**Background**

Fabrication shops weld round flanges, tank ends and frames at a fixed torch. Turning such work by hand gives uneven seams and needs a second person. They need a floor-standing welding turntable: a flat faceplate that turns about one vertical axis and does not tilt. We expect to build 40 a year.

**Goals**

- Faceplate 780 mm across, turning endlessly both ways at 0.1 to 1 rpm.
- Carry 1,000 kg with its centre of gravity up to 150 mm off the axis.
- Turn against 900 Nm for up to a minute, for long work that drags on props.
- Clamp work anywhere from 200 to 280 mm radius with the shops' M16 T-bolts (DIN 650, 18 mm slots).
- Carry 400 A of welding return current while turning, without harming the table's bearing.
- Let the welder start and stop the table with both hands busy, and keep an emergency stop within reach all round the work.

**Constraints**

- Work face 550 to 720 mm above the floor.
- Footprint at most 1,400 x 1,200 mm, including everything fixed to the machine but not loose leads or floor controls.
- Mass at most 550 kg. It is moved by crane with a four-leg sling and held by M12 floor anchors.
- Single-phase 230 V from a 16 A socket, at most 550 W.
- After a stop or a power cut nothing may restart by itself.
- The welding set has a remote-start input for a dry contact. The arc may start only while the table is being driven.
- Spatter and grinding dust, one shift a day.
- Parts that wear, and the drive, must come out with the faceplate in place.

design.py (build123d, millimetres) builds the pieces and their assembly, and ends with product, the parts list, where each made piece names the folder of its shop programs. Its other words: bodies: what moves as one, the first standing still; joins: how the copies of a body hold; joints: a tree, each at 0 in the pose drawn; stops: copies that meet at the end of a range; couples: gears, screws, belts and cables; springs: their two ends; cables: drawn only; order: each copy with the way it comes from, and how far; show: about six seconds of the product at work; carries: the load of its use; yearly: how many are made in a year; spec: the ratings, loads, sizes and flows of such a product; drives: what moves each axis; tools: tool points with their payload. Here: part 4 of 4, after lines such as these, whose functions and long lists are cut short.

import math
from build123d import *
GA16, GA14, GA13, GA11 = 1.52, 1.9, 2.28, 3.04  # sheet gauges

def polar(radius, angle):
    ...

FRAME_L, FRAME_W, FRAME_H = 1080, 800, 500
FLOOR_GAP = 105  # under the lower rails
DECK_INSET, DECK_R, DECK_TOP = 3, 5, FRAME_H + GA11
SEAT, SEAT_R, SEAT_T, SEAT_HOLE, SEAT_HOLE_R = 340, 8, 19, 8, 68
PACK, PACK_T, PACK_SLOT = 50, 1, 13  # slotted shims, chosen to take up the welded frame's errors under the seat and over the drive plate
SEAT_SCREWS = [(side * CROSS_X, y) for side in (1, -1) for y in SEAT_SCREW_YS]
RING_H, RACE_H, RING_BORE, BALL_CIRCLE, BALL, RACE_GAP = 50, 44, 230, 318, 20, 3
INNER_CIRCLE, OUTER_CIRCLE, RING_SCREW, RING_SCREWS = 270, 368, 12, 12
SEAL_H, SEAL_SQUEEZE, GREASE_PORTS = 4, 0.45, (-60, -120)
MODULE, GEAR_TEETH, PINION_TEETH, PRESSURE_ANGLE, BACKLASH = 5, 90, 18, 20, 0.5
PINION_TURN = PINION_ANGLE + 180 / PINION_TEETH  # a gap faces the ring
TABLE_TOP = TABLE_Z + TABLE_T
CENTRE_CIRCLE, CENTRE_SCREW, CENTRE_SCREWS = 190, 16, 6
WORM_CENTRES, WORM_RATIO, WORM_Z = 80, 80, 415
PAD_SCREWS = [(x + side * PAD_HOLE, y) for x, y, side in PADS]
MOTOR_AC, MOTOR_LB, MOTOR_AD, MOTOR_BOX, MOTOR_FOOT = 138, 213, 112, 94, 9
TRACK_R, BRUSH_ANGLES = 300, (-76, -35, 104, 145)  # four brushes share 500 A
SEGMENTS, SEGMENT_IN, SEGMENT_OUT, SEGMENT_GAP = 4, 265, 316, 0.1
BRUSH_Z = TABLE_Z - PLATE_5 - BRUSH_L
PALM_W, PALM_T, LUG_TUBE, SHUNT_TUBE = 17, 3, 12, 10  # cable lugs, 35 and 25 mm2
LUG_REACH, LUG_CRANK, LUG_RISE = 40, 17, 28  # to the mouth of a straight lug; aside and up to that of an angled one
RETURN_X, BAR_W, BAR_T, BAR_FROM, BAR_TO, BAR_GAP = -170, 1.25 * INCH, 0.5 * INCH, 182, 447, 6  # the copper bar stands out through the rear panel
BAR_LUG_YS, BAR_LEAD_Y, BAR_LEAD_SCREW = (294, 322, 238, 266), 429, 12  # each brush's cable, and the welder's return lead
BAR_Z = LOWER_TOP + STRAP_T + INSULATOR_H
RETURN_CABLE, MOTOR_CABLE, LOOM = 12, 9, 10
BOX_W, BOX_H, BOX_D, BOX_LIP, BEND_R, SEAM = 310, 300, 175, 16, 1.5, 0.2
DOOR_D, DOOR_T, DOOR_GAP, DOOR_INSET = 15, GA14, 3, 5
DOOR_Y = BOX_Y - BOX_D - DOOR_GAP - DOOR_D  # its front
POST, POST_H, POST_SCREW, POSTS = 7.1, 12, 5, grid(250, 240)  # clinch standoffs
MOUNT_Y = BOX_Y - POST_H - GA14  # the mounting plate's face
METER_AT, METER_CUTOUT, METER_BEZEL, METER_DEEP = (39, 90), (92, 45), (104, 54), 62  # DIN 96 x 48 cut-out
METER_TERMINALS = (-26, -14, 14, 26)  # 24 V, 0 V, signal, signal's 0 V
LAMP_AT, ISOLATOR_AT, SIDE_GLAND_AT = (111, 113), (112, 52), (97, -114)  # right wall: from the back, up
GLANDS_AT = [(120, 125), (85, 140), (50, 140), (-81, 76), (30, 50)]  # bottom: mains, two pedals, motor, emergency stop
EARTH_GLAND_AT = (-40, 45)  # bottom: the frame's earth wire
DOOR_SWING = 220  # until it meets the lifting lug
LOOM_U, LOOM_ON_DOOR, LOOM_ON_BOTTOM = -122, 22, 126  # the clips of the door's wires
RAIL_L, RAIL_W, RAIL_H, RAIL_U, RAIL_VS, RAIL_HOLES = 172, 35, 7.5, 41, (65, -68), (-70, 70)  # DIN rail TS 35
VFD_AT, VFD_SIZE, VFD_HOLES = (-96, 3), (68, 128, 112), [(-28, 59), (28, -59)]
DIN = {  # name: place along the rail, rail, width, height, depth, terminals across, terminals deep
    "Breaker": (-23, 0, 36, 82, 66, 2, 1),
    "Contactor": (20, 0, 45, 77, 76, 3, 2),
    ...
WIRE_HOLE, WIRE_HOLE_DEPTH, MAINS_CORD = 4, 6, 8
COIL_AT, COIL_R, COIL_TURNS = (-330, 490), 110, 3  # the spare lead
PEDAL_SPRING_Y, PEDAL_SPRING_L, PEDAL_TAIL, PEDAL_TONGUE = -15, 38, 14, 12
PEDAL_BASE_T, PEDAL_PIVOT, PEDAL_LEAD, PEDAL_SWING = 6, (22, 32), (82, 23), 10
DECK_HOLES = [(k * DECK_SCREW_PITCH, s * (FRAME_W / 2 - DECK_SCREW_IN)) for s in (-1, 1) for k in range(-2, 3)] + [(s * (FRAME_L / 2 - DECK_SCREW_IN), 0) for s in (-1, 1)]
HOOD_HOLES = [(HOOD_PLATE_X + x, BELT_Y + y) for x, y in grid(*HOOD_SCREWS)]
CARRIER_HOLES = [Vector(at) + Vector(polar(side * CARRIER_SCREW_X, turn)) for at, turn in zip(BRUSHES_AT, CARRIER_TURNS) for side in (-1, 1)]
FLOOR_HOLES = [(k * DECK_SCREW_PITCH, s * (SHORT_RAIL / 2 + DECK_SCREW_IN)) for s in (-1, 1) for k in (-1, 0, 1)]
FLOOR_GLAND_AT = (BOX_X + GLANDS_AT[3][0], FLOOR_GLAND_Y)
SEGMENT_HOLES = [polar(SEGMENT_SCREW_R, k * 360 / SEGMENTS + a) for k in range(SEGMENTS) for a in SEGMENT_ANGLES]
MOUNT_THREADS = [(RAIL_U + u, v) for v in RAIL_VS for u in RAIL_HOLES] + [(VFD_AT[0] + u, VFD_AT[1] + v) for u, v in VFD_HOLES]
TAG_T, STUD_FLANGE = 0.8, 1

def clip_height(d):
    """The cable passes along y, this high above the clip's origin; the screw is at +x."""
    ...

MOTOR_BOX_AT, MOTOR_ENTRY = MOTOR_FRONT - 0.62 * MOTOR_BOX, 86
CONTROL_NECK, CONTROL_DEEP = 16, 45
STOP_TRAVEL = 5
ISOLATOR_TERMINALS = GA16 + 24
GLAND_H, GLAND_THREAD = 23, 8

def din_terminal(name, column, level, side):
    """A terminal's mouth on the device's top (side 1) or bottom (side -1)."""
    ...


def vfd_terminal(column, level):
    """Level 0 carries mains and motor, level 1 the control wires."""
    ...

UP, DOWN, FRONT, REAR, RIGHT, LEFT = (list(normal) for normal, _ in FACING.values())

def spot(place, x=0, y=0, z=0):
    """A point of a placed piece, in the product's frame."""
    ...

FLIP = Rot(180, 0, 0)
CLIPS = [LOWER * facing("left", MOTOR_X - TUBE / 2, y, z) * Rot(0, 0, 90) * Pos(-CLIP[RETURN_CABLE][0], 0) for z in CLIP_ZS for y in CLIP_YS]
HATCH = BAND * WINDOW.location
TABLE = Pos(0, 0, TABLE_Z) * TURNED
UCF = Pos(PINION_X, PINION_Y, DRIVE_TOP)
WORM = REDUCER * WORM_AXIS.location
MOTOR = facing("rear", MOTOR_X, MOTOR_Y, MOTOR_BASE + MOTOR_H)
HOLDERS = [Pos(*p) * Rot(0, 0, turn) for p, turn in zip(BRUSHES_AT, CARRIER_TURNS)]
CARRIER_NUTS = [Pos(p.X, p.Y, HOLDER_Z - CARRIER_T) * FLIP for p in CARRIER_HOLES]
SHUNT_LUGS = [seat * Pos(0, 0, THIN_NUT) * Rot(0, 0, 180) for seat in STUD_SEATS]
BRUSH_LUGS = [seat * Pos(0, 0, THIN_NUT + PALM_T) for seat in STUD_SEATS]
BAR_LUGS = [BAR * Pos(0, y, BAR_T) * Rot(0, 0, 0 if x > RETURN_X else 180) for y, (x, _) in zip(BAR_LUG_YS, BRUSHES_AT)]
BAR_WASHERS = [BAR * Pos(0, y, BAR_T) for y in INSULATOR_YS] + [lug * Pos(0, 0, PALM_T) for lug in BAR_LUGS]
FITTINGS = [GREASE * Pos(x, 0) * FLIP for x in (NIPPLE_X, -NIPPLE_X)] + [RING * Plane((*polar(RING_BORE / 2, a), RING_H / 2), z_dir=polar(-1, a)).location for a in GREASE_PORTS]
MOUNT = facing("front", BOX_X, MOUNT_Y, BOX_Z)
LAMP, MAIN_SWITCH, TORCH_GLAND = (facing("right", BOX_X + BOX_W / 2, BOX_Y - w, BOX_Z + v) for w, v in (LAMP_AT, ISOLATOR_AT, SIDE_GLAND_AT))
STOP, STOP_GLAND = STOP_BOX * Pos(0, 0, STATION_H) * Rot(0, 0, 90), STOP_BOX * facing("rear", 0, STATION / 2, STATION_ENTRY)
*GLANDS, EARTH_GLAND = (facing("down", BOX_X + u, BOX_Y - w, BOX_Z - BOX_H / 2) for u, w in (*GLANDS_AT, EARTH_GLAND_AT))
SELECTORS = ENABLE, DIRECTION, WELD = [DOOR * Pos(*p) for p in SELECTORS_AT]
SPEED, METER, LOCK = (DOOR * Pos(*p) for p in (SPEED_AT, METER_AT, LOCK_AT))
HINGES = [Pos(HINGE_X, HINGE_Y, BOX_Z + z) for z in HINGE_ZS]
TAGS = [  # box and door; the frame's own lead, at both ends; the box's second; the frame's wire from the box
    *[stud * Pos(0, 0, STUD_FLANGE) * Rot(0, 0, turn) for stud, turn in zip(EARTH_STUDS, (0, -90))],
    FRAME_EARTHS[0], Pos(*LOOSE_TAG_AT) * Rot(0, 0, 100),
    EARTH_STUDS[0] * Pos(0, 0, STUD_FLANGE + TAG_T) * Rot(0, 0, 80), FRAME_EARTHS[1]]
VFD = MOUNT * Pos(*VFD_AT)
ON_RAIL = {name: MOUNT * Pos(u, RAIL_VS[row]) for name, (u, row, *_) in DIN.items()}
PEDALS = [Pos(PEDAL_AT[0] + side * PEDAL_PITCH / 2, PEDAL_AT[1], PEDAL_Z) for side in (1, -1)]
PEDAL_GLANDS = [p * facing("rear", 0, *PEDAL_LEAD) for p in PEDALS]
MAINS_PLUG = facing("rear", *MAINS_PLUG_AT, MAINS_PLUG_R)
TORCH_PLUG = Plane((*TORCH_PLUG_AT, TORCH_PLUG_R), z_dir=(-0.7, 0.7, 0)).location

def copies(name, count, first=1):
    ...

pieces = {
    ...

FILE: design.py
    **{name: {"bought": standard} for standard, names in {
        "ISO7380 M4x8": ["Gear screw", "Magnet screw"],
        "ISO7380 M4x12": ["Isolator screw"],
        "ISO7380 M5x8": ["Hatch screw", "Hood screw"],
        "ISO7380 M5x10": ["Deck screw", "Floor screw", "Guard screw", "Clip screw", "Earth screw", "Mounting screw", "Pedal screw"],
        "ISO7380 M5x12": ["Block screw"],
        "ISO7380 M5x25": ["Pedal cover screw"],
        "ISO7380 M5x30": ["Carrier screw"],
        "ISO7380 M6x12": ["Panel screw"],
        "ISO7380 M8x35": ["Stud screw"],
        "ISO7380 M10x25": ["End screw"],
        "ISO10642 M5x12": ["Segment screw"],
        "ISO4026 M6x8": ["Set screw"],
        "ISO4017 M6x25": ["Motor screw"],
        "ISO4017 M8x25": ["Bar screw"],
        "ISO4017 M8x50": ["Jack screw"],
        "ISO4762 M4x20": ["Lid screw"],
        "ISO4762 M10x25": ["Bearing screw"],
        "ISO4762 M10x30": ["Reducer screw"],
        "ISO4762 M12x20": ["Seat screw"],
        "ISO4762 M12x30": ["Hub screw", "Pad screw"],
        "ISO4762 M12x50": ["Race screw"],
        "ISO4762 M16x45": ["Table screw"],
        "CLINCH M4": ["Clinch nut"],
        "CLINCH M5": ["Hatch nut"],
        "ISO7040 M5": ["Earth nut", "Loom nut", "Carrier nut"],
        "ISO7040 M6": ["Motor nut", "Box nut"],
        "ISO4032 M8": ["Jack nut", "Stud nut"],
        "ISO4035 M8": ["Thin nut"],
        "ISO7089 M5": ["Carrier washer"],
        "ISO7089 M6": ["Motor washer", "Box washer"],
        "ISO7089 M8": ["Head washer", "Nut washer"],
        "ISO7089 M12": ["Pad washer"],
    }.items() for name in names},
}

SELECTOR_USES = {  # each one's handle and head
    "enable": ("Start selector handle-1", "Start selector head-1"),  # stop, run, start
    "direction": ("Selector handle-1", "Selector head-1"),  # back, pedals, forward
    "weld": ("Weld selector handle-1", "Weld selector head-1"),  # off, on
}
HANDLES, HEADS = (list(names) for names in zip(*SELECTOR_USES.values()))
RING_NUTS = ["Start selector nut-1", "Selector nut-1", "Weld selector nut-1", "Speed selector nut-1"]
CONTACTS = ["Start selector contacts-1", "Selector contacts-1", "Weld selector contacts-1"]
PEDAL_USES = ["right pedal", "left pedal"]
BRUSHES = range(1, len(BRUSH_ANGLES) + 1)
ON_DOOR = ["Door-1", "Door tab-1", *copies("Hinge door half", 2), "Lock barrel-1", "Lock nut-1", "Meter case-1", "Meter window-1", "Meter clamp-1", *copies("Legend plate", 4),
           *HEADS, *RING_NUTS, *CONTACTS, "Speed selector head-1", "Speed potentiometer-1",
           "Earth stud-2", "Earth tag-2", "Earth nut-2", "Loom stud-2", "Loom clip-2", "Loom clip liner-2", "Loom nut-2"]

bodies = {
    # The drive plate and the motor slide in slots, for backlash and belt, and are then screwed tight.
    "frame": ["Bearing seat-1"],
    "table": ["Faceplate-1", "Geared race-1", "Hub-1", "Centre disc-1", *copies("Hub screw", RING_SCREWS), *copies("Dowel", 2), *copies("Table screw", CENTRE_SCREWS),
              *copies("Contact segment", SEGMENTS), *copies("Segment screw", len(SEGMENT_HOLES))],
    "pinion shaft": ["Output shaft-1", "Pinion-1", "Wheel key-1", "Pinion key-1", "Reducer wheel-1", "Bearing inner ring-1", "Shim-1", *copies("End washer", 2), *copies("End screw", 2)],
    "worm": ["Reducer worm-1", "Large pulley-1", "Set screw-1"],
    "rotor": ["Motor rotor-1", "Small pulley-1", "Set screw-2"],
    "door": ON_DOOR,
    "lock": ["Lock plug-1", "Lock cam-1"],
    "isolator": ["Isolator knob-1"],
    "stop button": ["Stop button head-1"],
    "speed": ["Speed selector knob-1"],
    **{use: [handle] for use, handle in zip(SELECTOR_USES, HANDLES)},
    **{use: [f"Foot switch treadle-{k}"] for k, use in enumerate(PEDAL_USES, 1)},
}

LEGS_OF = {"Long": [(1, 2), (3, 4)], "Short": [(2, 3), (4, 1)]}
TAB_SEATS = [  # each opening's lower rail, upper rail, and its left and right leg as seen from outside
    ("Long rail-1", "Long top rail-1", 1, 2), ("Long rail-2", "Long top rail-2", 3, 4), ("Short rail-1", "Short top rail-1", 2, 3), ("Short rail-2", "Short top rail-2", 4, 1)]
welds = [
    *[(f"Leg-{k}", f"{part}-{k}") for k in range(1, 5) for part in ("Foot", "Leg cap", "Lifting lug")],
    *[(f"{size} {rail}-{k}", f"Leg-{leg}") for size, pairs in LEGS_OF.items() for rail in ("rail", "top rail") for k, pair in enumerate(pairs, 1) for leg in pair],
    *[(member, f"Long top rail-{k}") for member in copies("Cross member", 2) for k in (1, 2)],
    *[("Motor bearer-1", f"Long rail-{k}") for k in (1, 2)],
    *[(f"Panel tab-{4 * side + k + 1}", other) for side, (low, high, left, right) in enumerate(TAB_SEATS)
      for k, seat in enumerate(((low, left), (low, right), (high, right), (high, left))) for other in (seat[0], f"Leg-{seat[1]}")],
    *[(strap, rail) for strap in copies("Box strap", 2) for rail in ("Long rail-1", "Long top rail-1")],
    *zip(copies("Drive pad", 4), ("Cross member-1", "Cross member-1", "Short top rail-1", "Short top rail-1")),
    ("Motor plate-1", "Motor bearer-1"),
    ("Bar bracket-1", "Long rail-2"),
    ("Slot guard-1", "Short top rail-1"),
    ("Guard band-1", "Guard floor-1"),
    ("Pulley hood-1", "Hood plate-1"),
    *[(block, "Drive plate-1") for block in copies("Jack block", 2)],
    *[(part, "Box shell-1") for part in ("Box top-1", "Box bottom-1", *copies("Hinge pin half", 2))],
    *[(part, "Door-1") for part in (*copies("Hinge door half", 2), "Door tab-1", "Earth stud-2", "Loom stud-2")],
    *[(stud, "Box bottom-1") for stud in ("Earth stud-1", "Loom stud-1")],
]
joins = [
    *[[a, b, "weld"] for a, b in welds],
    *[[dowel, "Hub-1", "press"] for dowel in copies("Dowel", 2)],
    *[[f"Brush holder-{k}", f"Brush carrier-{k}", "press"] for k in BRUSHES],
    *[[nut, "Guard band-1", "press"] for nut in copies("Hatch nut", 2)],
    *[[post, "Box shell-1", "press"] for post in copies("Standoff", 4) + copies("Box stud", 4)],
    *[[nut, "Mounting plate-1", "press"] for nut in copies("Clinch nut", len(MOUNT_THREADS))],
    *[[rivet, "Front panel-1", "stake"] for rivet in copies("Rivet", 4)],  # blind rivets, pulled from the front
    *[[screw, seat, "glue"] for screw, seat in (("End screw-1", "Output shaft-1"), ("End screw-2", "Output shaft-1"), ("Set screw-1", "Large pulley-1"), ("Set screw-2", "Small pulley-1"))],  # thread locker
    *[[block, head, "clamp"] for block, head in zip(CONTACTS, HEADS)],
    ["Speed potentiometer-1", "Speed selector head-1", "clamp"],
    ["Meter clamp-1", "Meter case-1", "clamp"],
    ["Meter window-1", "Meter case-1", "glue"],  # comes fitted in the meter
    ["Door gasket-1", "Box shell-1", "glue"],
    *[[pad, "Pedal plate-1", "glue"] for pad in copies("Rubber foot", 4)],
    *[[device, "DIN rail-1", "clamp"] for device in ("Breaker-1", "Contactor-1", "Power supply-1", "Relay-1", "Relay-2")],
    *[[device, "DIN rail-2", "clamp"] for device in ("Mains filter-1", "Terminal row-1")],
    *[[magnet, "Deck-1", "magnet"] for magnet in copies("Stop magnet", 4)],
    ["Door key-1", "Box top-1", "rests"],
]


def hinge(name, on, place, axis, **more):
    return {"name": name, "type": "hinge", "on": on, "moves": name, "at": spot(place), "axis": axis, **more}


joints = [
    hinge("table", "frame", TABLE, UP),
    hinge("pinion shaft", "frame", UCF, UP),
    hinge("worm", "frame", WORM, REAR),
    hinge("rotor", "frame", MOTOR, REAR),
    hinge("door", "frame", HINGES[0], DOWN, range=[0, DOOR_SWING], after={"lock": 90}),
    hinge("lock", "door", LOCK, FRONT, range=[0, 90], holds_by=["Lock plug-1", "Lock barrel-1"]),
    hinge("isolator", "frame", MAIN_SWITCH, RIGHT, range=[0, 90], holds_by=["Isolator knob-1", "Isolator body-1"]),
    hinge("speed", "door", SPEED, REAR, range=[-150, 150], holds_by=["Speed selector knob-1", "Speed selector head-1"]),
    *[hinge(use, "door", place, REAR, range=[start, 45], holds_by=list(pair)) for (use, pair), place, start in zip(SELECTOR_USES.items(), SELECTORS, (-45, -45, 0))],  # "enable" springs back from 45 to 0
    {"name": "stop button", "type": "slide", "on": "frame", "moves": "stop button", "at": spot(STOP), "axis": DOWN, "range": [0, STOP_TRAVEL], "holds_by": ["Stop button head-1", "Stop button body-1"]},
    *[hinge(name, "frame", place * Pos(0, *PEDAL_PIVOT), RIGHT, range=[0, PEDAL_SWING]) for name, place in zip(PEDAL_USES, PEDALS)],
]

couples = [
    {"follows": "pinion shaft", "drive": "table", "ratio": -GEAR_TEETH / PINION_TEETH, "between": ["Pinion-1", "Geared race-1"]},
    {"follows": "worm", "drive": "pinion shaft", "ratio": WORM_RATIO, "between": ["Reducer worm-1", "Reducer wheel-1"], "unit": True},
    {"follows": "rotor", "drive": "worm", "between": ["Small pulley-1", "Large pulley-1"], "belt": "Belt-1"},
]


def put(names, way=None, travel=60, **more):
    return {"put": [names] if isinstance(names, str) else list(names), **({"from": way, "travel": travel} if way else {}), **more}


def group(name, steps):
    return {"group": name, "steps": steps}


def each(names, ways, travel=60):
    return [put(name, way, travel) for name, way in zip(names, ways)]


def out_of(place):
    """The way a placed piece's z axis points."""
    return [round(v, 4) for v in Plane(place).z_dir]


def from_below(names, places, drop):
    """Each is brought in at the nearer long side, and raised to its place."""
    return [put(name, path=[[0, 0, -drop], [0, math.copysign(FRAME_W / 2, place.position.Y), 0]]) for name, place in zip(names, places)]


SIDE_WAYS = [FRONT, REAR, RIGHT, LEFT]
order = [
    # the frame is welded
    put("Foot-1"),
    put("Leg-1", UP),
    *[step for rail, leg, way in (("Long {}-1", 2, RIGHT), ("Short {}-1", 3, REAR), ("Long {}-2", 4, LEFT))
      for step in (put([rail.format("rail"), rail.format("top rail")], way), put(f"Leg-{leg}", way), put(f"Foot-{leg}", way, 150))],
    put(["Short rail-2", "Short top rail-2"], LEFT, 100),
    put(copies("Leg cap", 4), UP),
    *each(copies("Lifting lug", 4), (LEFT, RIGHT, RIGHT, LEFT)),
    put("Motor bearer-1", UP, 450),
    put("Motor plate-1", UP, 400),
    put("Bar bracket-1", UP),
    put(copies("Cross member", 2), UP, 100),
    put(copies("Drive pad", 4), UP, 80),
    put("Slot guard-1", UP, 30),
    put(copies("Box strap", 2), FRONT),
    *[put(copies("Panel tab", 4, 4 * k + 1), way) for k, way in enumerate(SIDE_WAYS)],
    # the painted frame stands on trestles, and takes its floor and the machined seat, which is shimmed until it lies flat
    put("Floor panel-1", path=[[0, 0, -5], [0, -800, 0]]),
    put(copies("Floor screw", len(FLOOR_HOLES)), DOWN, 30),
    put("Gland-6", DOWN, 30),
    put("Gland nut-6", UP, 30),
    put(copies("Seat shim", len(SEAT_SCREWS)), UP),
    put("Bearing seat-1", UP),
    put(copies("Seat screw", len(SEAT_SCREWS)), DOWN, 100),
    # reducer, pinion shaft and its bearing are built on the drive plate, which goes in at the right end and is hoisted to its pads;
    # there it is shimmed until a dial on the shaft runs true on the seat
    group("drive", [
        put(["Reducer case-1", "Reducer wheel-1", "Reducer worm-1"]),
        group("plate", [put("Drive plate-1"), put(copies("Jack block", 2), DOWN), put(copies("Jack screw", 2), LEFT), put(copies("Jack nut", 2), RIGHT, 40)]),
        put("@plate", UP),
        put(copies("Reducer screw", 4), UP),
        group("shaft", [put("Output shaft-1"), put("Shim-1", DOWN, 130), put("Wheel key-1", [*polar(1, PINION_TURN), 0], 30)]),
        put("@shaft", UP, 150),
        put("End washer-2", DOWN),
        put("End screw-2", DOWN),
        put(["Bearing housing-1", "Bearing outer ring-1", "Bearing inner ring-1"], UP, 100),
        put(copies("Bearing screw", 4), UP),
        put("Pinion key-1", [*polar(1, PINION_TURN), 0], 30),
    ]),
    put("@drive", path=[[0, 0, -150], [500, 0, 0]]),
    *[step for name in ("Pad washer", "Pad screw") for step in (*from_below(copies(name, 2), [Pos(*p) for p in PAD_SCREWS], 90), put(copies(name, 2, 3), path=[[0, 0, -90], [150, 0, 0]]))],
    put(copies("Pad shim", 4), FRONT, PACK),
    put("Large pulley-1", REAR),
    put("Set screw-1", UP, 130),
    group("motor", [put(["Motor housing-1", "Motor rotor-1", "Motor cowl-1"]), put("Small pulley-1", REAR), put("Set screw-2", UP)]),
    put("@motor", path=[[0, 0, 5], [0, 600, 0]]),
    *each(copies("Motor nut", 4), (LEFT, RIGHT, RIGHT, LEFT), 30),
    *[put([f"{name}-{k}" for k in pair], path=[[0, 0, -40], [side * 100, 0, 0], [0, 0, 80], [side * 600, 0, 0]]) for name in ("Motor washer", "Motor screw") for pair, side in (((1, 4), -1), ((2, 3), 1))],
    put("Belt-1", in_place="wound"),  # an endless belt, passed over the large pulley's rim with the motor slid in
    *[put(names, path=[[-150, 0, 0], [0, 0, 120], [-500, 0, 0]]) for names in ([*copies("Return clip", 4), *copies("Return clip liner", 4)], copies("Clip screw", 4))],
    put(copies("Insulator", 2), UP, 30),
    put("Return bar-1", REAR, 280),
    put(copies("Cable lug", len(BRUSHES)), UP, 30),
    put(copies("Bar washer", len(BAR_WASHERS)), UP, 30),
    put(copies("Bar screw", len(BAR_WASHERS)), UP),
    # the deck takes the grease block, and the screws for the brush carriers
    group("deck", [
        put("Deck-1"),
        put("Grease block-1", UP),
        put(copies("Block screw", 2), DOWN),
        put(copies("Tube fitting", 2), DOWN),
        put(copies("Grease nipple", 2), FRONT),
        put(copies("Carrier screw", len(CARRIER_HOLES)), UP),
    ]),
    put("@deck", UP, 150),
    put(copies("Deck screw", len(DECK_HOLES)), UP),
    group("hood", [put("Hood plate-1"), put("Pulley hood-1", UP)]),
    put("@hood", UP),
    put(copies("Hood screw", len(HOOD_HOLES)), UP),
    # guard, slewing ring, pinion and table
    group("guard", [put("Guard band-1"), put(copies("Hatch nut", 2), out_of(HATCH * FLIP), 20), put("Guard floor-1", DOWN)]),
    put("@guard", UP, 100),
    put(copies("Guard screw", 4), UP, 80),
    group("ring", [put(["Inner race-1", "Geared race-1", *copies("Race seal", 2)]), *[put(f"Tube fitting-{k}", out_of(FITTINGS[k - 1]), 30) for k in (3, 4)]]),
    put("@ring", UP, 100),
    put(copies("Race screw", RING_SCREWS), UP, 80),
    put("Pinion-1", UP, 80),
    put("End washer-1", UP),
    put("End screw-1", UP),
    put("Hub-1", UP),  # it shuts in the ring's grease fittings, so their tubes are pushed in first
    put(copies("Hub screw", RING_SCREWS), UP),
    put(copies("Dowel", 2), UP),
    group("faceplate", [put("Faceplate-1"), put(copies("Contact segment", SEGMENTS), DOWN), put(copies("Segment screw", len(SEGMENT_HOLES)), DOWN)]),
    put("@faceplate", UP),
    put("Centre disc-1", UP),
    put(copies("Table screw", CENTRE_SCREWS), UP, 80),
    put("Guard hatch-1", path=[[0, 0, 5], [200 * v for v in out_of(HATCH)]]),  # it passes over the pulley's hood
    put(copies("Hatch screw", 2), out_of(HATCH), 200),
    # each brush is built up on its carrier, and its shunt is threaded through and crimped; it goes in, and is fastened, from below
    *[step for k in BRUSHES for step in (
        group(f"brush {k}", [
            put(f"Brush carrier-{k}"),
            *[put(f"{name}-{k}", UP, 80) for name in ("Head washer", "Stud screw", "Brush holder", "Brush spring", "Brush")],
            *[put(f"{name}-{k}", DOWN) for name in ("Nut washer", "Thin nut", "Shunt lug", "Angled lug", "Stud washer", "Stud nut")],
        ]),
        *from_below([f"@brush {k}"], [HOLDERS[k - 1]], 170))],
    *[step for name in ("Carrier washer", "Carrier nut") for step in from_below(copies(name, len(CARRIER_NUTS)), CARRIER_NUTS, 70)],
    # the control box is built, wired and tested on the bench
    group("box", [
        put("Box shell-1"),
        put(copies("Standoff", 4), REAR, 30),
        put(copies("Box stud", 4), FRONT, 30),
        put("Box top-1", UP),
        group("bottom", [put("Box bottom-1"), put(["Earth stud-1", "Loom stud-1"], UP, 20)]),
        put("@bottom", DOWN),
        put(copies("Hinge pin half", 2), LEFT, 30),
        *each(("Earth tag-1", "Earth tag-5", "Earth nut-1"), [UP] * 3, 20),
        put(["Loom clip-1", "Loom clip liner-1"], UP, 20),
        put("Loom nut-1", UP, 20),
        put("Door gasket-1", FRONT),
        group("switchgear", [
            put("Mounting plate-1"),
            put(copies("Clinch nut", len(MOUNT_THREADS)), REAR, 20),
            put(copies("DIN rail", 2), FRONT),
            put("Frequency drive-1", FRONT),
            put(copies("Gear screw", len(MOUNT_THREADS)), FRONT, 130),
            *each(("Breaker-1", "Contactor-1", "Power supply-1", "Relay-1", "Relay-2", "Mains filter-1", "Terminal row-1"), [RIGHT] * 7, 200),  # each snaps on and off from the front
        ]),
        put("@switchgear", FRONT, 200),
        put(copies("Mounting screw", 4), FRONT, 200),
        put(copies("Gland", len(GLANDS_AT)), DOWN),
        put("Small gland-2", DOWN),
        put([*copies("Gland nut", len(GLANDS_AT)), "Small gland nut-2"], path=[[0, 0, 25], [0, -170, 0]]),
        put("Small gland-1", RIGHT),
        put("Small gland nut-1", path=[[-25, 0, 0], [0, -150, 0]]),
        put("Lamp-1", RIGHT),
        put("Lamp nut-1", LEFT, 45),
        put("Isolator body-1", path=[[-25, 0, 0], [0, -150, 0]]),
        put("Isolator plate-1", RIGHT),
        put(copies("Isolator screw", 4), RIGHT),
        put(["Isolator front-1", "Isolator knob-1"], RIGHT),
        group("door", [
            put("Door-1"),
            put(copies("Hinge door half", 2), LEFT, 30),
            *each(("Door tab-1", "Earth stud-2", "Loom stud-2", "Earth tag-2", "Earth nut-2"), [REAR] * 5, 30),
            put(["Loom clip-2", "Loom clip liner-2"], REAR, 30),
            put("Loom nut-2", REAR, 30),
            put(["Meter case-1", "Meter window-1"], FRONT, 80),
            put("Meter clamp-1", REAR, 80),
            put(copies("Legend plate", 4), FRONT),
            put([*HEADS, *HANDLES, "Speed selector head-1", "Speed selector knob-1"], FRONT),
            put(RING_NUTS, REAR),
            put([*CONTACTS, "Speed potentiometer-1"], REAR),
            put(["Lock barrel-1", "Lock plug-1"], FRONT),
            put("Lock nut-1", REAR),
            put("Lock cam-1", REAR),
        ]),
        put("@door", turn={"at": spot(HINGES[0]), "axis": DOWN, "angle": 100}, path=[[0, 0, 20], [0, -150, 0]]),  # hung on its pins with the lock open, then shut and locked
    ]),
    # it hangs on its studs, and the panels close the frame
    put("Box panel-1", FRONT),
    put(["Panel screw-1", "Panel screw-4"], FRONT, 30),
    put("@box", FRONT),
    *[put(copies(name, 4), path=[[0, 150, 0], [-500, 0, 0]]) for name in ("Box washer", "Box nut")],
    put("Door key-1", UP),
    group("front", [put("Front panel-1"), put("Rating plate-1", FRONT), put(copies("Rivet", 4), FRONT, 20)]),
    put("@front", path=[[30, 0, 0], [0, -60, 0]]),
    put(copies("Panel screw", 2, 2), FRONT, 30),
    *each(("Rear panel-1", "End panel-1", "End panel-2"), SIDE_WAYS[1:]),
    *[put(copies("Panel screw", 4, 4 * k + 1), way, 30) for k, way in enumerate(SIDE_WAYS[1:], 1)],
    *each(("Earth tag-3", "Earth screw-1", "Earth tag-6", "Earth screw-2"), (LEFT, LEFT, RIGHT, RIGHT), 30),
    # emergency stop
    group("station", [
        put("Stop box base-1"),
        put(copies("Stop magnet", 4), DOWN, 20),
        put(copies("Magnet screw", 4), UP),
        put("Gland-7", REAR, 30),
        put("Gland nut-7", path=[[0, -15, 0], [0, 0, 40]]),
        group("button", [put("Stop box lid-1"), put(["Stop button body-1", "Stop button head-1"], UP), put("Stop button nut-1", DOWN), put("Stop button contacts-1", DOWN)]),
        put("@button", UP),
        put(copies("Lid screw", 4), UP),
    ]),
    put("@station", UP, 150),
    # pedals and plugs
    group("pedals", [
        put("Pedal plate-1"),
        put(copies("Rubber foot", 4), DOWN, 20),
        put(copies("Foot switch base", 2), UP),  # each switch comes assembled, and is screwed on whole
        put(copies("Foot switch spring", 2), UP),
        put([f"Foot switch {part}-{k}" for k in (1, 2) for part in ("cover", "treadle", "gland")], UP),
        put([*copies("Pedal screw", 2), *copies("Pedal cover screw", 2)], DOWN, 40),
    ]),
    put("@pedals", UP),
    put(["Mains plug-1", "Torch plug-1", "Earth tag-4"], UP),
]

# ======================================================================== cables
#
# Mains, 230 V 10 A: plug, cord, terminal row, isolator, breaker, filter, contactor, frequency drive.
# Motor, 3 x 230 V 1.9 A: the frequency drive (2.5 A), through the screened motor cable. No brake, no encoder.
#   The drive's torque limit is set to 2.5 N m, and it trips after a second there: a snag puts no more than its rated 280 N m on the reducer.
#   Cores are drawn only where they leave their sheath, and the screen goes with the earth core
# Control, 24 V 1.5 A, from the power supply behind the breaker:
#   the stop button's first contact, through its lead, and the start selector's NC feed the contactor's coil: either cuts the drive's mains;
#   start and pedals are fed through the direction selector's middle, so nothing restarts with a direction left on;
#   the contactor's self-hold feeds the direction selector; this or a pedal pulls one of two relays, whose first contacts
#   run the drive forward or back (forward locks out back);
#   lamp; meter.
# Torch, a dry loop: either relay's second contact, the drive's run relay, the weld selector and the stop button's second contact, in series.
#   The welder starts only with the weld selector on and the motor running; a trip of the drive or the stop button ends the arc.
# Signal, 10 V from the frequency drive: speed potentiometer in, meter out.
# Weld return, 500 A: faceplate, contact segments, four insulated brushes (25 A/cm2), their shunts, four 35 mm2 cables, the copper bar (400 mm2).
# Earth: cord, the box's stud, terminal row, then filter, drive, motor, door and frame. The frame also has a lead for the shop's earth bar.


def bent(d, *corners):
    """Points and headings along straight runs with round bends between them."""
    corners = [Vector(c) for c in corners]
    corners = [c for c, before in zip(corners, [None, *corners]) if before is None or (c - before).length > 1]
    runs = [b - a for a, b in zip(corners, corners[1:])]
    path = [(corners[0], runs[0])]
    for corner, a, b in zip(corners[1:], runs, runs[1:]):
        reach = min(max(3.6 * d * math.tan(math.radians(a.get_angle(b) / 2)), d), 0.49 * a.length if len(path) > 1 else 0.9 * a.length, 0.9 * b.length if b is runs[-1] else 0.49 * b.length)
        path += [(corner - a.normalized() * reach, a), (corner + b.normalized() * reach, b)]
    return path + [(corners[-1], runs[-1])]


def flowing(before, points, after):
    """Points and headings of a cable that lies free between two paths."""
    points = [before[-1][0], *map(Vector, points), after[0][0]]
    return [*before, *[(p, (b - p).normalized() + (p - a).normalized()) for a, p, b in zip(points, points[1:], points[2:])], *after]


def cable(d, finish, path, on_door=0):
    """Its first on_door points ride on the door."""
    return {"d": d, "finish": finish, "through": [["door" if k < on_door else "frame", [round(v, 1) for v in p], [round(v, 3) for v in way.normalized()]] for k, (p, way) in enumerate(path)]}


# Inside the box: u to the right, v up, w out from the mounting plate
POWER_WIRE, CONTROL_WIRE, PEDAL_CABLE, STOP_LEAD, TORCH_LEAD, EARTH_LEAD, FRAME_WIRE, GREASE_TUBE, SHUNT = 2.5, 1.6, 7, 7, 4, 3, 3.6, 6, 7
BROWN, BLUE, GREEN, RED, WHITE, ORANGE, VIOLET = (f"{colour} plastic" for colour in ("brown", "blue", "green", "red", "white", "orange", "#7a3fb0"))
SHEATH = "black rubber"
LANES = {(0, 1): 128, (0, -1): 6, (1, 1): -14, (1, -1): -122}  # above and below each rail
LEFT_TRUNK, RIGHT_TRUNK, DRIVE_LANE, WIRE_IN = -52, 136, -80, 5


def in_box(u, v, w):
    return Vector(spot(MOUNT, u, v, w))


def mouth(place, at, way, out):
    """A wire's corners at a terminal, in the box's coordinates: inside it, and clear of it."""
    return [(MOUNT.inverse() * place * Pos(Vector(at) + Vector(way) * k)).position for k in (-WIRE_IN, out)]


def din(name, column, side, level=0):
    at, row = din_terminal(name, column, level, side), DIN[name][1]
    return mouth(ON_RAIL[name], at, (0, side, 0), abs(LANES[row, side] - RAIL_VS[row] - at[1]))


def row(column, side):
    return din("Terminals", column, side)


def drive(column, level):
    at = vfd_terminal(column, level)
    return mouth(VFD, at, (0, -1, 0), VFD_AT[1] + at[1] - DRIVE_LANE + 12 * level)


def contact(place, across, up):
    return mouth(place, (10 * across, 15 * up, -CONTROL_DEEP), (0, 0, -1), 10)


def isolator(across, up):
    return mouth(MAIN_SWITCH, (10 * across, 21.5 * up, -ISOLATOR_TERMINALS), (0, up, 0), 14)


def tag_mouth(tag):
    return mouth(tag, (20, 0, 2.3), (1, 0, 0), 16)


def box_wire(d, finish, a, b, w=None, *via):
    """From terminal a to terminal b, lifted to the depth w on the way."""
    lifted = [] if w is None else [(u, v, w) for u, v in ((a[1].X, a[1].Y), *via, (b[1].X, b[1].Y))]
    return cable(d, finish, bent(d, *[in_box(*c) for c in (*a, *lifted, *b[::-1])]))


def door_link(a, b, *via):
    """From one device on the door to the next."""
    path = bent(CONTROL_WIRE, *[in_box(*c) for c in (*a, *[(u, v, a[1].Z) for u, v in via], *b[::-1])])
    return cable(CONTROL_WIRE, RED, path, len(path))


def door_wire(k, finish, a, b, w, *via, d=CONTROL_WIRE):
    """Strand k of the loom: along the door to its clip, through a loop that is slack for the whole swing, the box's clip, and on to terminal b."""
    i, j, high = 1.8 * (k % 4 - 1.5), 1.8 * (k // 4 - 1.5), STUD_FLANGE + clip_height(LOOM)
    u, v_top, w_door, v_low = LOOM_U + i, LOOM_ON_DOOR + 25 - i, MOUNT_Y - DOOR_Y - DOOR_T - high - j, GA16 - BOX_H / 2 + high + j
    gather = [(-30, v_top, a[1].Z - j), (-62, v_top, w_door)] if a[1].Z < 150 else [(-80, v_top, w_door)]
    door = bent(d, *[in_box(*c) for c in (*a, *gather, (u, v_top, w_door), (u, LOOM_ON_DOOR - 12, w_door))])
    box = bent(d, *[in_box(*c) for c in ((u, -122, 140 - j), (u, v_low, 140 - j), (u, v_low, w), *[(*p, w) for p in via], (b[1].X, b[1].Y, w), *b[::-1])])
    return cable(d, finish, flowing(door, [in_box(u + 62, -55, 146 - j)], box), len(door))


def cores(d, end, way, terminals, *via):
    """A sheathed cable's cores, from where its sheath ends."""
    return [cable(d, finish, bent(d, *[in_box(*c) for c in (end, Vector(end) + Vector(way) * 6 * d, *via, *t[::-1])])) for finish, t in terminals]


def over_gland(at, v):
    return at[0], v, at[1] - POST_H - GA14


def gland_way(k, d, end):
    """Up through a gland in the box's bottom, to the end of the sheath."""
    return bent(d, *[in_box(*c) for c in (over_gland(GLANDS_AT[k], -BOX_H / 2 - GLAND_H - 10), over_gland(GLANDS_AT[k], end[1]), end)])


PEDAL_ENDS, TORCH_END = [(85, -114, 70), (50, -114, 70)], (112, SIDE_GLAND_AT[1], 83)
CORD_END, MOTOR_END, STOP_END = over_gland(GLANDS_AT[0], -124), over_gland(GLANDS_AT[3], -122), over_gland(GLANDS_AT[4], -132)
STOP_CORES = [(RED, 1, 1), (RED, 1, -1), (ORANGE, -1, 1), (ORANGE, -1, -1)]  # terminals 4 to 7, and their places on the stop button
UP_LEFT = [(LEFT_TRUNK, -122), (LEFT_TRUNK, 6)]
OVER_LEFT = [(LEFT_TRUNK, -122), (LEFT_TRUNK, 128)]
PLUS, MINUS = din("Supply", 0, 1), din("Supply", 1, 1)
RELAYS = ("Relay-1", "Relay-2")  # level 0 is the coil, levels 1 and 2 the contacts

box_wires = [
    *cores(POWER_WIRE, CORD_END, (0, 1, 0), [(BROWN, row(17, -1)), (BLUE, row(18, -1))], (120, -100, 95), (112, -100, 60), (108, -122, 45)),
    *cores(POWER_WIRE, CORD_END, (0, 1, 0), [(GREEN, tag_mouth(TAGS[0]))], (105, -100, 100), (35, -100, 90)),
    *cores(POWER_WIRE, MOTOR_END, (0, 1, 0), [(colour, drive(3 + k, 0)) for k, colour in enumerate((BROWN, "black plastic", "grey plastic"))]),
    *cores(POWER_WIRE, MOTOR_END, (0, 1, 0), [(GREEN, row(0, -1))], (-55, -107, 62), (-40, -115, 66), (15.6, -122, 66)),
    *[w for k, colour in enumerate((BROWN, BLUE)) for w in (
        box_wire(POWER_WIRE, colour, row(17 + k, 1), isolator(1 - 2 * k, -1), 88 + 20 * k),
        box_wire(POWER_WIRE, colour, isolator(1 - 2 * k, 1), din("Breaker", k, 1), 88 + 20 * k, (din("Breaker", k, 1)[1].X, isolator(1, 1)[1].Y)),
        box_wire(POWER_WIRE, colour, din("Breaker", k, -1), din("Filter", k, 1)),
        box_wire(POWER_WIRE, colour, din("Breaker", k, -1), din("Supply", k, -1), 42 + 3 * k),
        box_wire(POWER_WIRE, colour, din("Filter", k, -1), din("Contactor", k, -1), 49 + 3 * k, *UP_LEFT),
        box_wire(POWER_WIRE, colour, din("Contactor", k, 1), drive(k, 0), 42 + 3 * k, (LEFT_TRUNK, 128), (LEFT_TRUNK, DRIVE_LANE)))],
    box_wire(POWER_WIRE, GREEN, row(0, 1), din("Filter", 2, 1), 42),
    box_wire(POWER_WIRE, GREEN, din("Filter", 2, -1), drive(2, 0), 84, (LEFT_TRUNK, -122)),
    box_wire(POWER_WIRE, GREEN, tag_mouth(TAGS[4]), row(2, -1), 45),
    door_wire(14, GREEN, tag_mouth(TAGS[1]), row(1, -1), 48, d=POWER_WIRE),
    # stop circuit
    box_wire(CONTROL_WIRE, RED, PLUS, row(4, 1), 86, (RIGHT_TRUNK, 128), (RIGHT_TRUNK, -14)),
    *cores(CONTROL_WIRE, STOP_END, (0, 1, 0), [(colour, row(4 + k, -1)) for k, (colour, *_) in enumerate(STOP_CORES)]),
    *cores(CONTROL_WIRE, mouth(STOP_GLAND, (0, 0, 0), (0, 0, -1), GLAND_THREAD)[1], (0, 0, 1), [(colour, contact(STOP, *at)) for colour, *at in STOP_CORES]),
    door_wire(0, RED, contact(ENABLE, -1, 1), row(5, 1), 86, (LEFT_TRUNK, -122), (LEFT_TRUNK, -14)),
    door_link(contact(ENABLE, -1, -1), contact(DIRECTION, 0, -1), (-7, -14), (56, -14)),
    door_link(contact(DIRECTION, 0, 1), contact(ENABLE, 1, 1), (56, 38), (13, 38)),
    door_wire(1, RED, contact(ENABLE, 1, -1), din("Contactor", 2, 1, 1), 72, *OVER_LEFT),
    door_wire(2, RED, contact(ENABLE, -1, -1), din("Contactor", 2, -1), 74, *UP_LEFT),
    box_wire(CONTROL_WIRE, RED, din("Contactor", 2, 1), din("Contactor", 2, 1, 1)),
    box_wire(CONTROL_WIRE, WHITE, din("Contactor", 2, -1, 1), din("Relay-1", 1, -1), 50),
    box_wire(CONTROL_WIRE, WHITE, din("Relay-1", 1, -1), din("Relay-2", 1, -1)),
    box_wire(CONTROL_WIRE, WHITE, din("Relay-2", 1, -1), MINUS, 56, (RIGHT_TRUNK, 6), (RIGHT_TRUNK, 128)),
    *[box_wire(CONTROL_WIRE, colour, pole, mouth(LAMP, (0, y, -42), (0, 0, -1), 12), 84) for colour, pole, y in ((RED, PLUS, -5), (WHITE, MINUS, 5))],
    # direction: selector or pedals, then the relays
    door_link(contact(ENABLE, 1, -1), contact(DIRECTION, -1, -1)),
    door_link(contact(DIRECTION, -1, -1), contact(DIRECTION, 1, -1), (46, 8), (66, 8)),
    door_wire(3, RED, contact(DIRECTION, 0, 1), row(8, 1), 76, (LEFT_TRUNK, -122), (LEFT_TRUNK, -14)),
    box_wire(CONTROL_WIRE, RED, row(8, 1), row(12, 1)),
    *[w for k, relay in enumerate(RELAYS) for w in (
        *cores(CONTROL_WIRE, PEDAL_ENDS[k], (0, 0, -1), [(RED, row(12 - 4 * k, -1)), (WHITE, row(13 - 4 * k, -1))]),
        box_wire(CONTROL_WIRE, WHITE, row(13 - 4 * k, 1), din(relay, 0, -1), 38 + 3 * k),
        door_wire(4 + k, WHITE, contact(DIRECTION, 1 - 2 * k, 1), din(relay, 0, -1), 78 + 2 * k, *UP_LEFT),
        box_wire(CONTROL_WIRE, ORANGE, din(relay, 0, 1, 1), drive(4 + k, 1), 66 + 2 * k, (LEFT_TRUNK, 128), (LEFT_TRUNK, DRIVE_LANE - 12)))],
    box_wire(CONTROL_WIRE, ORANGE, din("Relay-1", 1, -1, 1), din("Relay-2", 1, 1, 1), 52, (RIGHT_TRUNK, 6), (RIGHT_TRUNK, 128)),
    box_wire(CONTROL_WIRE, ORANGE, din("Relay-1", 1, 1, 1), drive(3, 1), 70, (LEFT_TRUNK, 128), (LEFT_TRUNK, DRIVE_LANE - 12)),
    # torch
    box_wire(CONTROL_WIRE, ORANGE, row(15, 1), din("Relay-1", 0, 1, 2), 60, (RIGHT_TRUNK, -14), (RIGHT_TRUNK, 128)),
    *[box_wire(CONTROL_WIRE, ORANGE, din("Relay-1", k, 1, 2), din("Relay-2", k, 1, 2)) for k in (0, 1)],
    box_wire(CONTROL_WIRE, ORANGE, din("Relay-1", 1, 1, 2), drive(7, 1), 62, (LEFT_TRUNK, 128), (LEFT_TRUNK, DRIVE_LANE - 12)),
    door_wire(13, ORANGE, contact(WELD, -1, 1), drive(8, 1), 90),
    door_wire(15, ORANGE, contact(WELD, -1, -1), row(6, 1), 88, (LEFT_TRUNK, -122), (LEFT_TRUNK, -14)),
    box_wire(CONTROL_WIRE, ORANGE, row(7, 1), row(16, 1), 32),
    *cores(CONTROL_WIRE, TORCH_END, (-1, 0, 0), [(ORANGE, row(15, -1)), (ORANGE, row(16, -1))]),
    # speed and its display
    *[door_wire(6 + k, VIOLET, mouth(SPEED, (6 * k - 6, 0, -CONTROL_DEEP), (0, 0, -1), 12), drive(k, 1), 90) for k in range(3)],
    *[door_wire(9 + k, colour, mouth(METER, (x, 0.3 - METER_CUTOUT[1] / 2, 8 - METER_DEEP), (0, -1, 0), 12), *rest) for k, (x, (colour, *rest)) in enumerate(zip(METER_TERMINALS, (
        (RED, PLUS, 82, *OVER_LEFT), (WHITE, MINUS, 84, *OVER_LEFT), (VIOLET, drive(6, 1), 90), (VIOLET, drive(0, 1), 90))))],
]

PEDAL_COILS = [
    [(-225, -795, 22), (-295, -730, 18), (-405, -675, 21), (-550, -645, 26), (-650, -650, 30), (-690, -615, 33), (-660, -540, 33), (-600, -470, 30), (-505, -450, 26), (-420, -485, 16), (-345, -600, 4),
     (-370, -740, 4), (-480, -805, 4), (-605, -785, 4), (-690, -700, 4), (-675, -620, 12), (-620, -515, 19), (-515, -465, 19), (-415, -530, 12), (-365, -595, 20), (-290, -595, 11), (-240, -575, 7), (-195, -552, 22), (-175, -543, 60)],
    [(-315, -800, 24), (-360, -750, 14), (-465, -685, 19), (-580, -655, 19), (-650, -590, 26), (-610, -490, 24), (-520, -450, 12), (-435, -480, 4), (-345, -605, 11), (-375, -740, 11), (-490, -780, 4),
     (-600, -755, 4), (-670, -675, 11), (-645, -580, 4), (-575, -490, 8), (-460, -500, 4), (-400, -575, 4), (-455, -655, 4), (-560, -675, 4), (-620, -615, 11), (-580, -525, 12), (-470, -475, 30), (-350, -500, 19), (-255, -525, 8), (-210, -540, 60)],
]


def leaving(place, start, end):
    """A cable's first stretch, along a placed piece's z axis."""
    a, b = Vector(spot(place, z=start)), Vector(spot(place, z=end))
    return [(a, b - a), (b, b - a)]


def barrel(lug, reach, size):
    """The corners of a cable in a lug's barrel and in front of it."""
    return [spot(lug, x, 0, size / 2 - 0.2) for x in (reach - 2, reach + 4.5 * size)]


def backward(path):
    return [(p, -way) for p, way in reversed(path)]


def hanging(lug, drop):
    """The corners of a cable in an angled lug's barrel and below it."""
    return [spot(lug, LUG_CRANK, 0, z) for z in (LUG_RISE - 2, LUG_RISE + drop)]

def shunt(holder, lug):
    """From the brush down through its spring, and up into the lug; the loop pays out as the brush wears."""
    inside, below = hanging(lug, 4 * SHUNT)
    return bent(SHUNT, spot(holder, z=BRUSH_Z), spot(holder, z=below[2]), below, inside)


(RUN_X, _, HIGH_RUN), (_, _, LOW_RUN) = (spot(clip, z=clip_height(RETURN_CABLE)) for clip in CLIPS[0::2])
AT_BAR = BAR_Z + BAR_T + LUG_TUBE / 2
BIGHT_Z = FLOOR_GAP + RETURN_CABLE / 2
# The four cables are cut to one length, 1.3 m, so that the brushes share the current evenly; what is spare lies in bights on the floor panel
RETURN_WAYS = [  # the front brushes' cables run in the clips on the motor bearer
    [(-148, -214, 280), (-148, -214, BIGHT_Z), (-60, -214, BIGHT_Z), (RUN_X, -214, HIGH_RUN), (RUN_X, 160, HIGH_RUN), (0, BAR_LUG_YS[0], AT_BAR)],
    [(230, -265, 220), (RUN_X, -265, 220), (RUN_X, -265, LOW_RUN), (RUN_X, 190, LOW_RUN), (RUN_X - 10, BAR_LUG_YS[1], AT_BAR)],
    [(-75, 110, BIGHT_Z), (-385, 110, BIGHT_Z), (-385, BAR_LUG_YS[2], BIGHT_Z), (-15, BAR_LUG_YS[2], BIGHT_Z), (-15, BAR_LUG_YS[2], 200)],
    [(-325, 60, BIGHT_Z), (-325, -160, BIGHT_Z), (-430, -160, BIGHT_Z), (-430, 60, BIGHT_Z), (-430, BAR_LUG_YS[3], AT_BAR)],
]
TORCH_WAY = [  # down to the floor, and over the front right foot
    (-55, -475, 160), (-48, -445, 60), (-35, -432, 14), (-5, -412, 4), (60, -385, 3), (330, -420, 2), (420, -456, 5), (462, -448, 12),
    (510, -424, 12), (548, -402, 12), (580, -368, 12), (594, -325, 3), (602, -270, 2.5), (640, -205, 2.5), (655, -172, 5)]
STOP_COIL = [Vector(*COIL_AT, STOP_LEAD * (COIL_TURNS + 0.5 - a / 360)) + polar(COIL_R, -a) for a in range(180, 360 * COIL_TURNS + 1, 45)]
MOTOR_IN, ON_FLOOR = spot(MOTOR, MOTOR_BOX / 2 + 2, MOTOR_ENTRY, MOTOR_BOX_AT), FLOOR_GAP + MOTOR_CABLE / 2
MOTOR_OUT, STOP_OUT, EARTH_OUT = in_box(*MOTOR_END), in_box(*STOP_END), spot(EARTH_GLAND)

cables = [
    cable(MAINS_CORD, SHEATH, flowing(leaving(MAINS_PLUG, 8, -15), [(-150, 400, 10), (-148, 330, 4), (-143, 240, 4), (-125, 0, 4), (-113, -350, 4), (-126, -420, 5), (-150, -490, 14), (-138, -524, 70)], gland_way(0, MAINS_CORD, CORD_END))),
    *[cable(PEDAL_CABLE, SHEATH, flowing(leaving(PEDAL_GLANDS[k], 2, 30), PEDAL_COILS[k], gland_way(k + 1, PEDAL_CABLE, PEDAL_ENDS[k]))) for k in (0, 1)],
    cable(MOTOR_CABLE, "grey rubber", bent(MOTOR_CABLE, MOTOR_OUT, (MOTOR_OUT.X, MOTOR_OUT.Y, 40), (*FLOOR_GLAND_AT, 40), (*FLOOR_GLAND_AT, 175), (-285, -235, 175), (-225, -170, ON_FLOOR),
                                            (-60, MOTOR_IN[1], ON_FLOOR), (-60, *MOTOR_IN[1:]), MOTOR_IN)),
    cable(FRAME_WIRE, GREEN, bent(FRAME_WIRE, *[in_box(*c) for c in (*row(3, -1), (10, -122, 40), (-15, -116, 31), over_gland(EARTH_GLAND_AT, -116))], (*EARTH_OUT[:2], 110), (-420, -425, 70), *barrel(TAGS[5], 20, 5)[::-1])),
    cable(TORCH_LEAD, SHEATH, flowing(leaving(TORCH_GLAND, -43, 28), TORCH_WAY, backward(leaving(TORCH_PLUG, 5, -10)))),
    cable(EARTH_LEAD, SHEATH, flowing(bent(EARTH_LEAD, *barrel(TAGS[2], 20, 5)), [(480, 290, 10), (565, 270, 1.5), (595, 219, 1.5), (640, 166, 1.5), (593, 90, 1.5), (585, 25, 1.5)], backward(bent(EARTH_LEAD, *barrel(TAGS[3], 20, 5))))),
    cable(STOP_LEAD, SHEATH, flowing(leaving(STOP_GLAND, -GLAND_THREAD, 28), [(-325, 446, 480), (-330, 450, 300), (-350, 425, 110), (-410, 430, 35), *STOP_COIL, (-222, 300, 3.5), (-225, -40, 3.5), (-225, -120, 6), (-225, -280, 55)],
                                     bent(STOP_LEAD, (STOP_OUT.X, -380, 95), (STOP_OUT.X, STOP_OUT.Y, 95), STOP_OUT))),
    *[cable(RETURN_CABLE, SHEATH, bent(RETURN_CABLE, *hanging(start, 100), *way, *barrel(end, LUG_REACH, LUG_TUBE)[::-1])) for start, way, end in zip(BRUSH_LUGS, RETURN_WAYS, BAR_LUGS)],
    *[cable(SHUNT, "copper", shunt(holder, lug)) for holder, lug in zip(HOLDERS, SHUNT_LUGS)],
    *[cable(GREASE_TUBE, "white plastic", bent(GREASE_TUBE, spot(FITTINGS[k], z=9), spot(FITTINGS[k], z=60), (*polar(SEAT_HOLE_R, a), DECK_TOP - 60), spot(FITTINGS[k + 2], z=RING_BORE / 2 - SEAT_HOLE_R), spot(FITTINGS[k + 2], z=9)))
      for k, a in enumerate(GREASE_PORTS)],
    *box_wires,
]

product = {
    "name": "Floor welding turntable, 780 mm, 1,000 kg",
    "yearly": 40,
    "pieces": pieces,
    "bodies": bodies,
    "joins": joins,
    "joints": joints,
    "stops": [{"joint": "door", "at": DOOR_SWING, "between": ["Door-1", "Lifting lug-1"]}],
    "springs": [{"copy": f"Foot switch spring-{k}", "from": ["frame", spot(place, 0, PEDAL_SPRING_Y, PEDAL_BASE_T)], "to": [use, spot(place, 0, PEDAL_SPRING_Y, PEDAL_BASE_T + PEDAL_SPRING_L)]}
                for k, (use, place) in enumerate(zip(PEDAL_USES, PEDALS), 1)],
    "couples": couples,
    # the torque limit of 2.5 N m x 1600 at 35% gives 1,400 N m; the reducer's 280 N m and the ring's teeth set the rating
    "drives": [{"joint": "table", "by": ["Motor housing-1", "Motor rotor-1"], "rated": 1000, "peak": 1400, "speed": 6, "brake": False}],
    "tools": [{"on": "Faceplate-1", "at": [150, 0, TABLE_TOP], "payload_kg": 1000}],
    "carries": [{"on": ["Faceplate-1"], "newtons": 9810}],
    "cables": cables,
    "order": order,
    "show": [
        {"move": {"isolator": 90}, "seconds": 0.3},
        {"light": True, "seconds": 0.2},
        {"move": {"enable": 45, "speed": 100}, "seconds": 0.3},
        {"move": {"enable": 0, "weld": 45}, "seconds": 0.2},
        {"move": {"right pedal": PEDAL_SWING}, "seconds": 0.3},
        {"move": {"table": 360}, "seconds": 4.5, "steady": True},
        {"move": {"right pedal": 0}, "seconds": 0.3},
    ],
    "spec": {"grams": 475000, "volts": 230, "watts": 550},
}
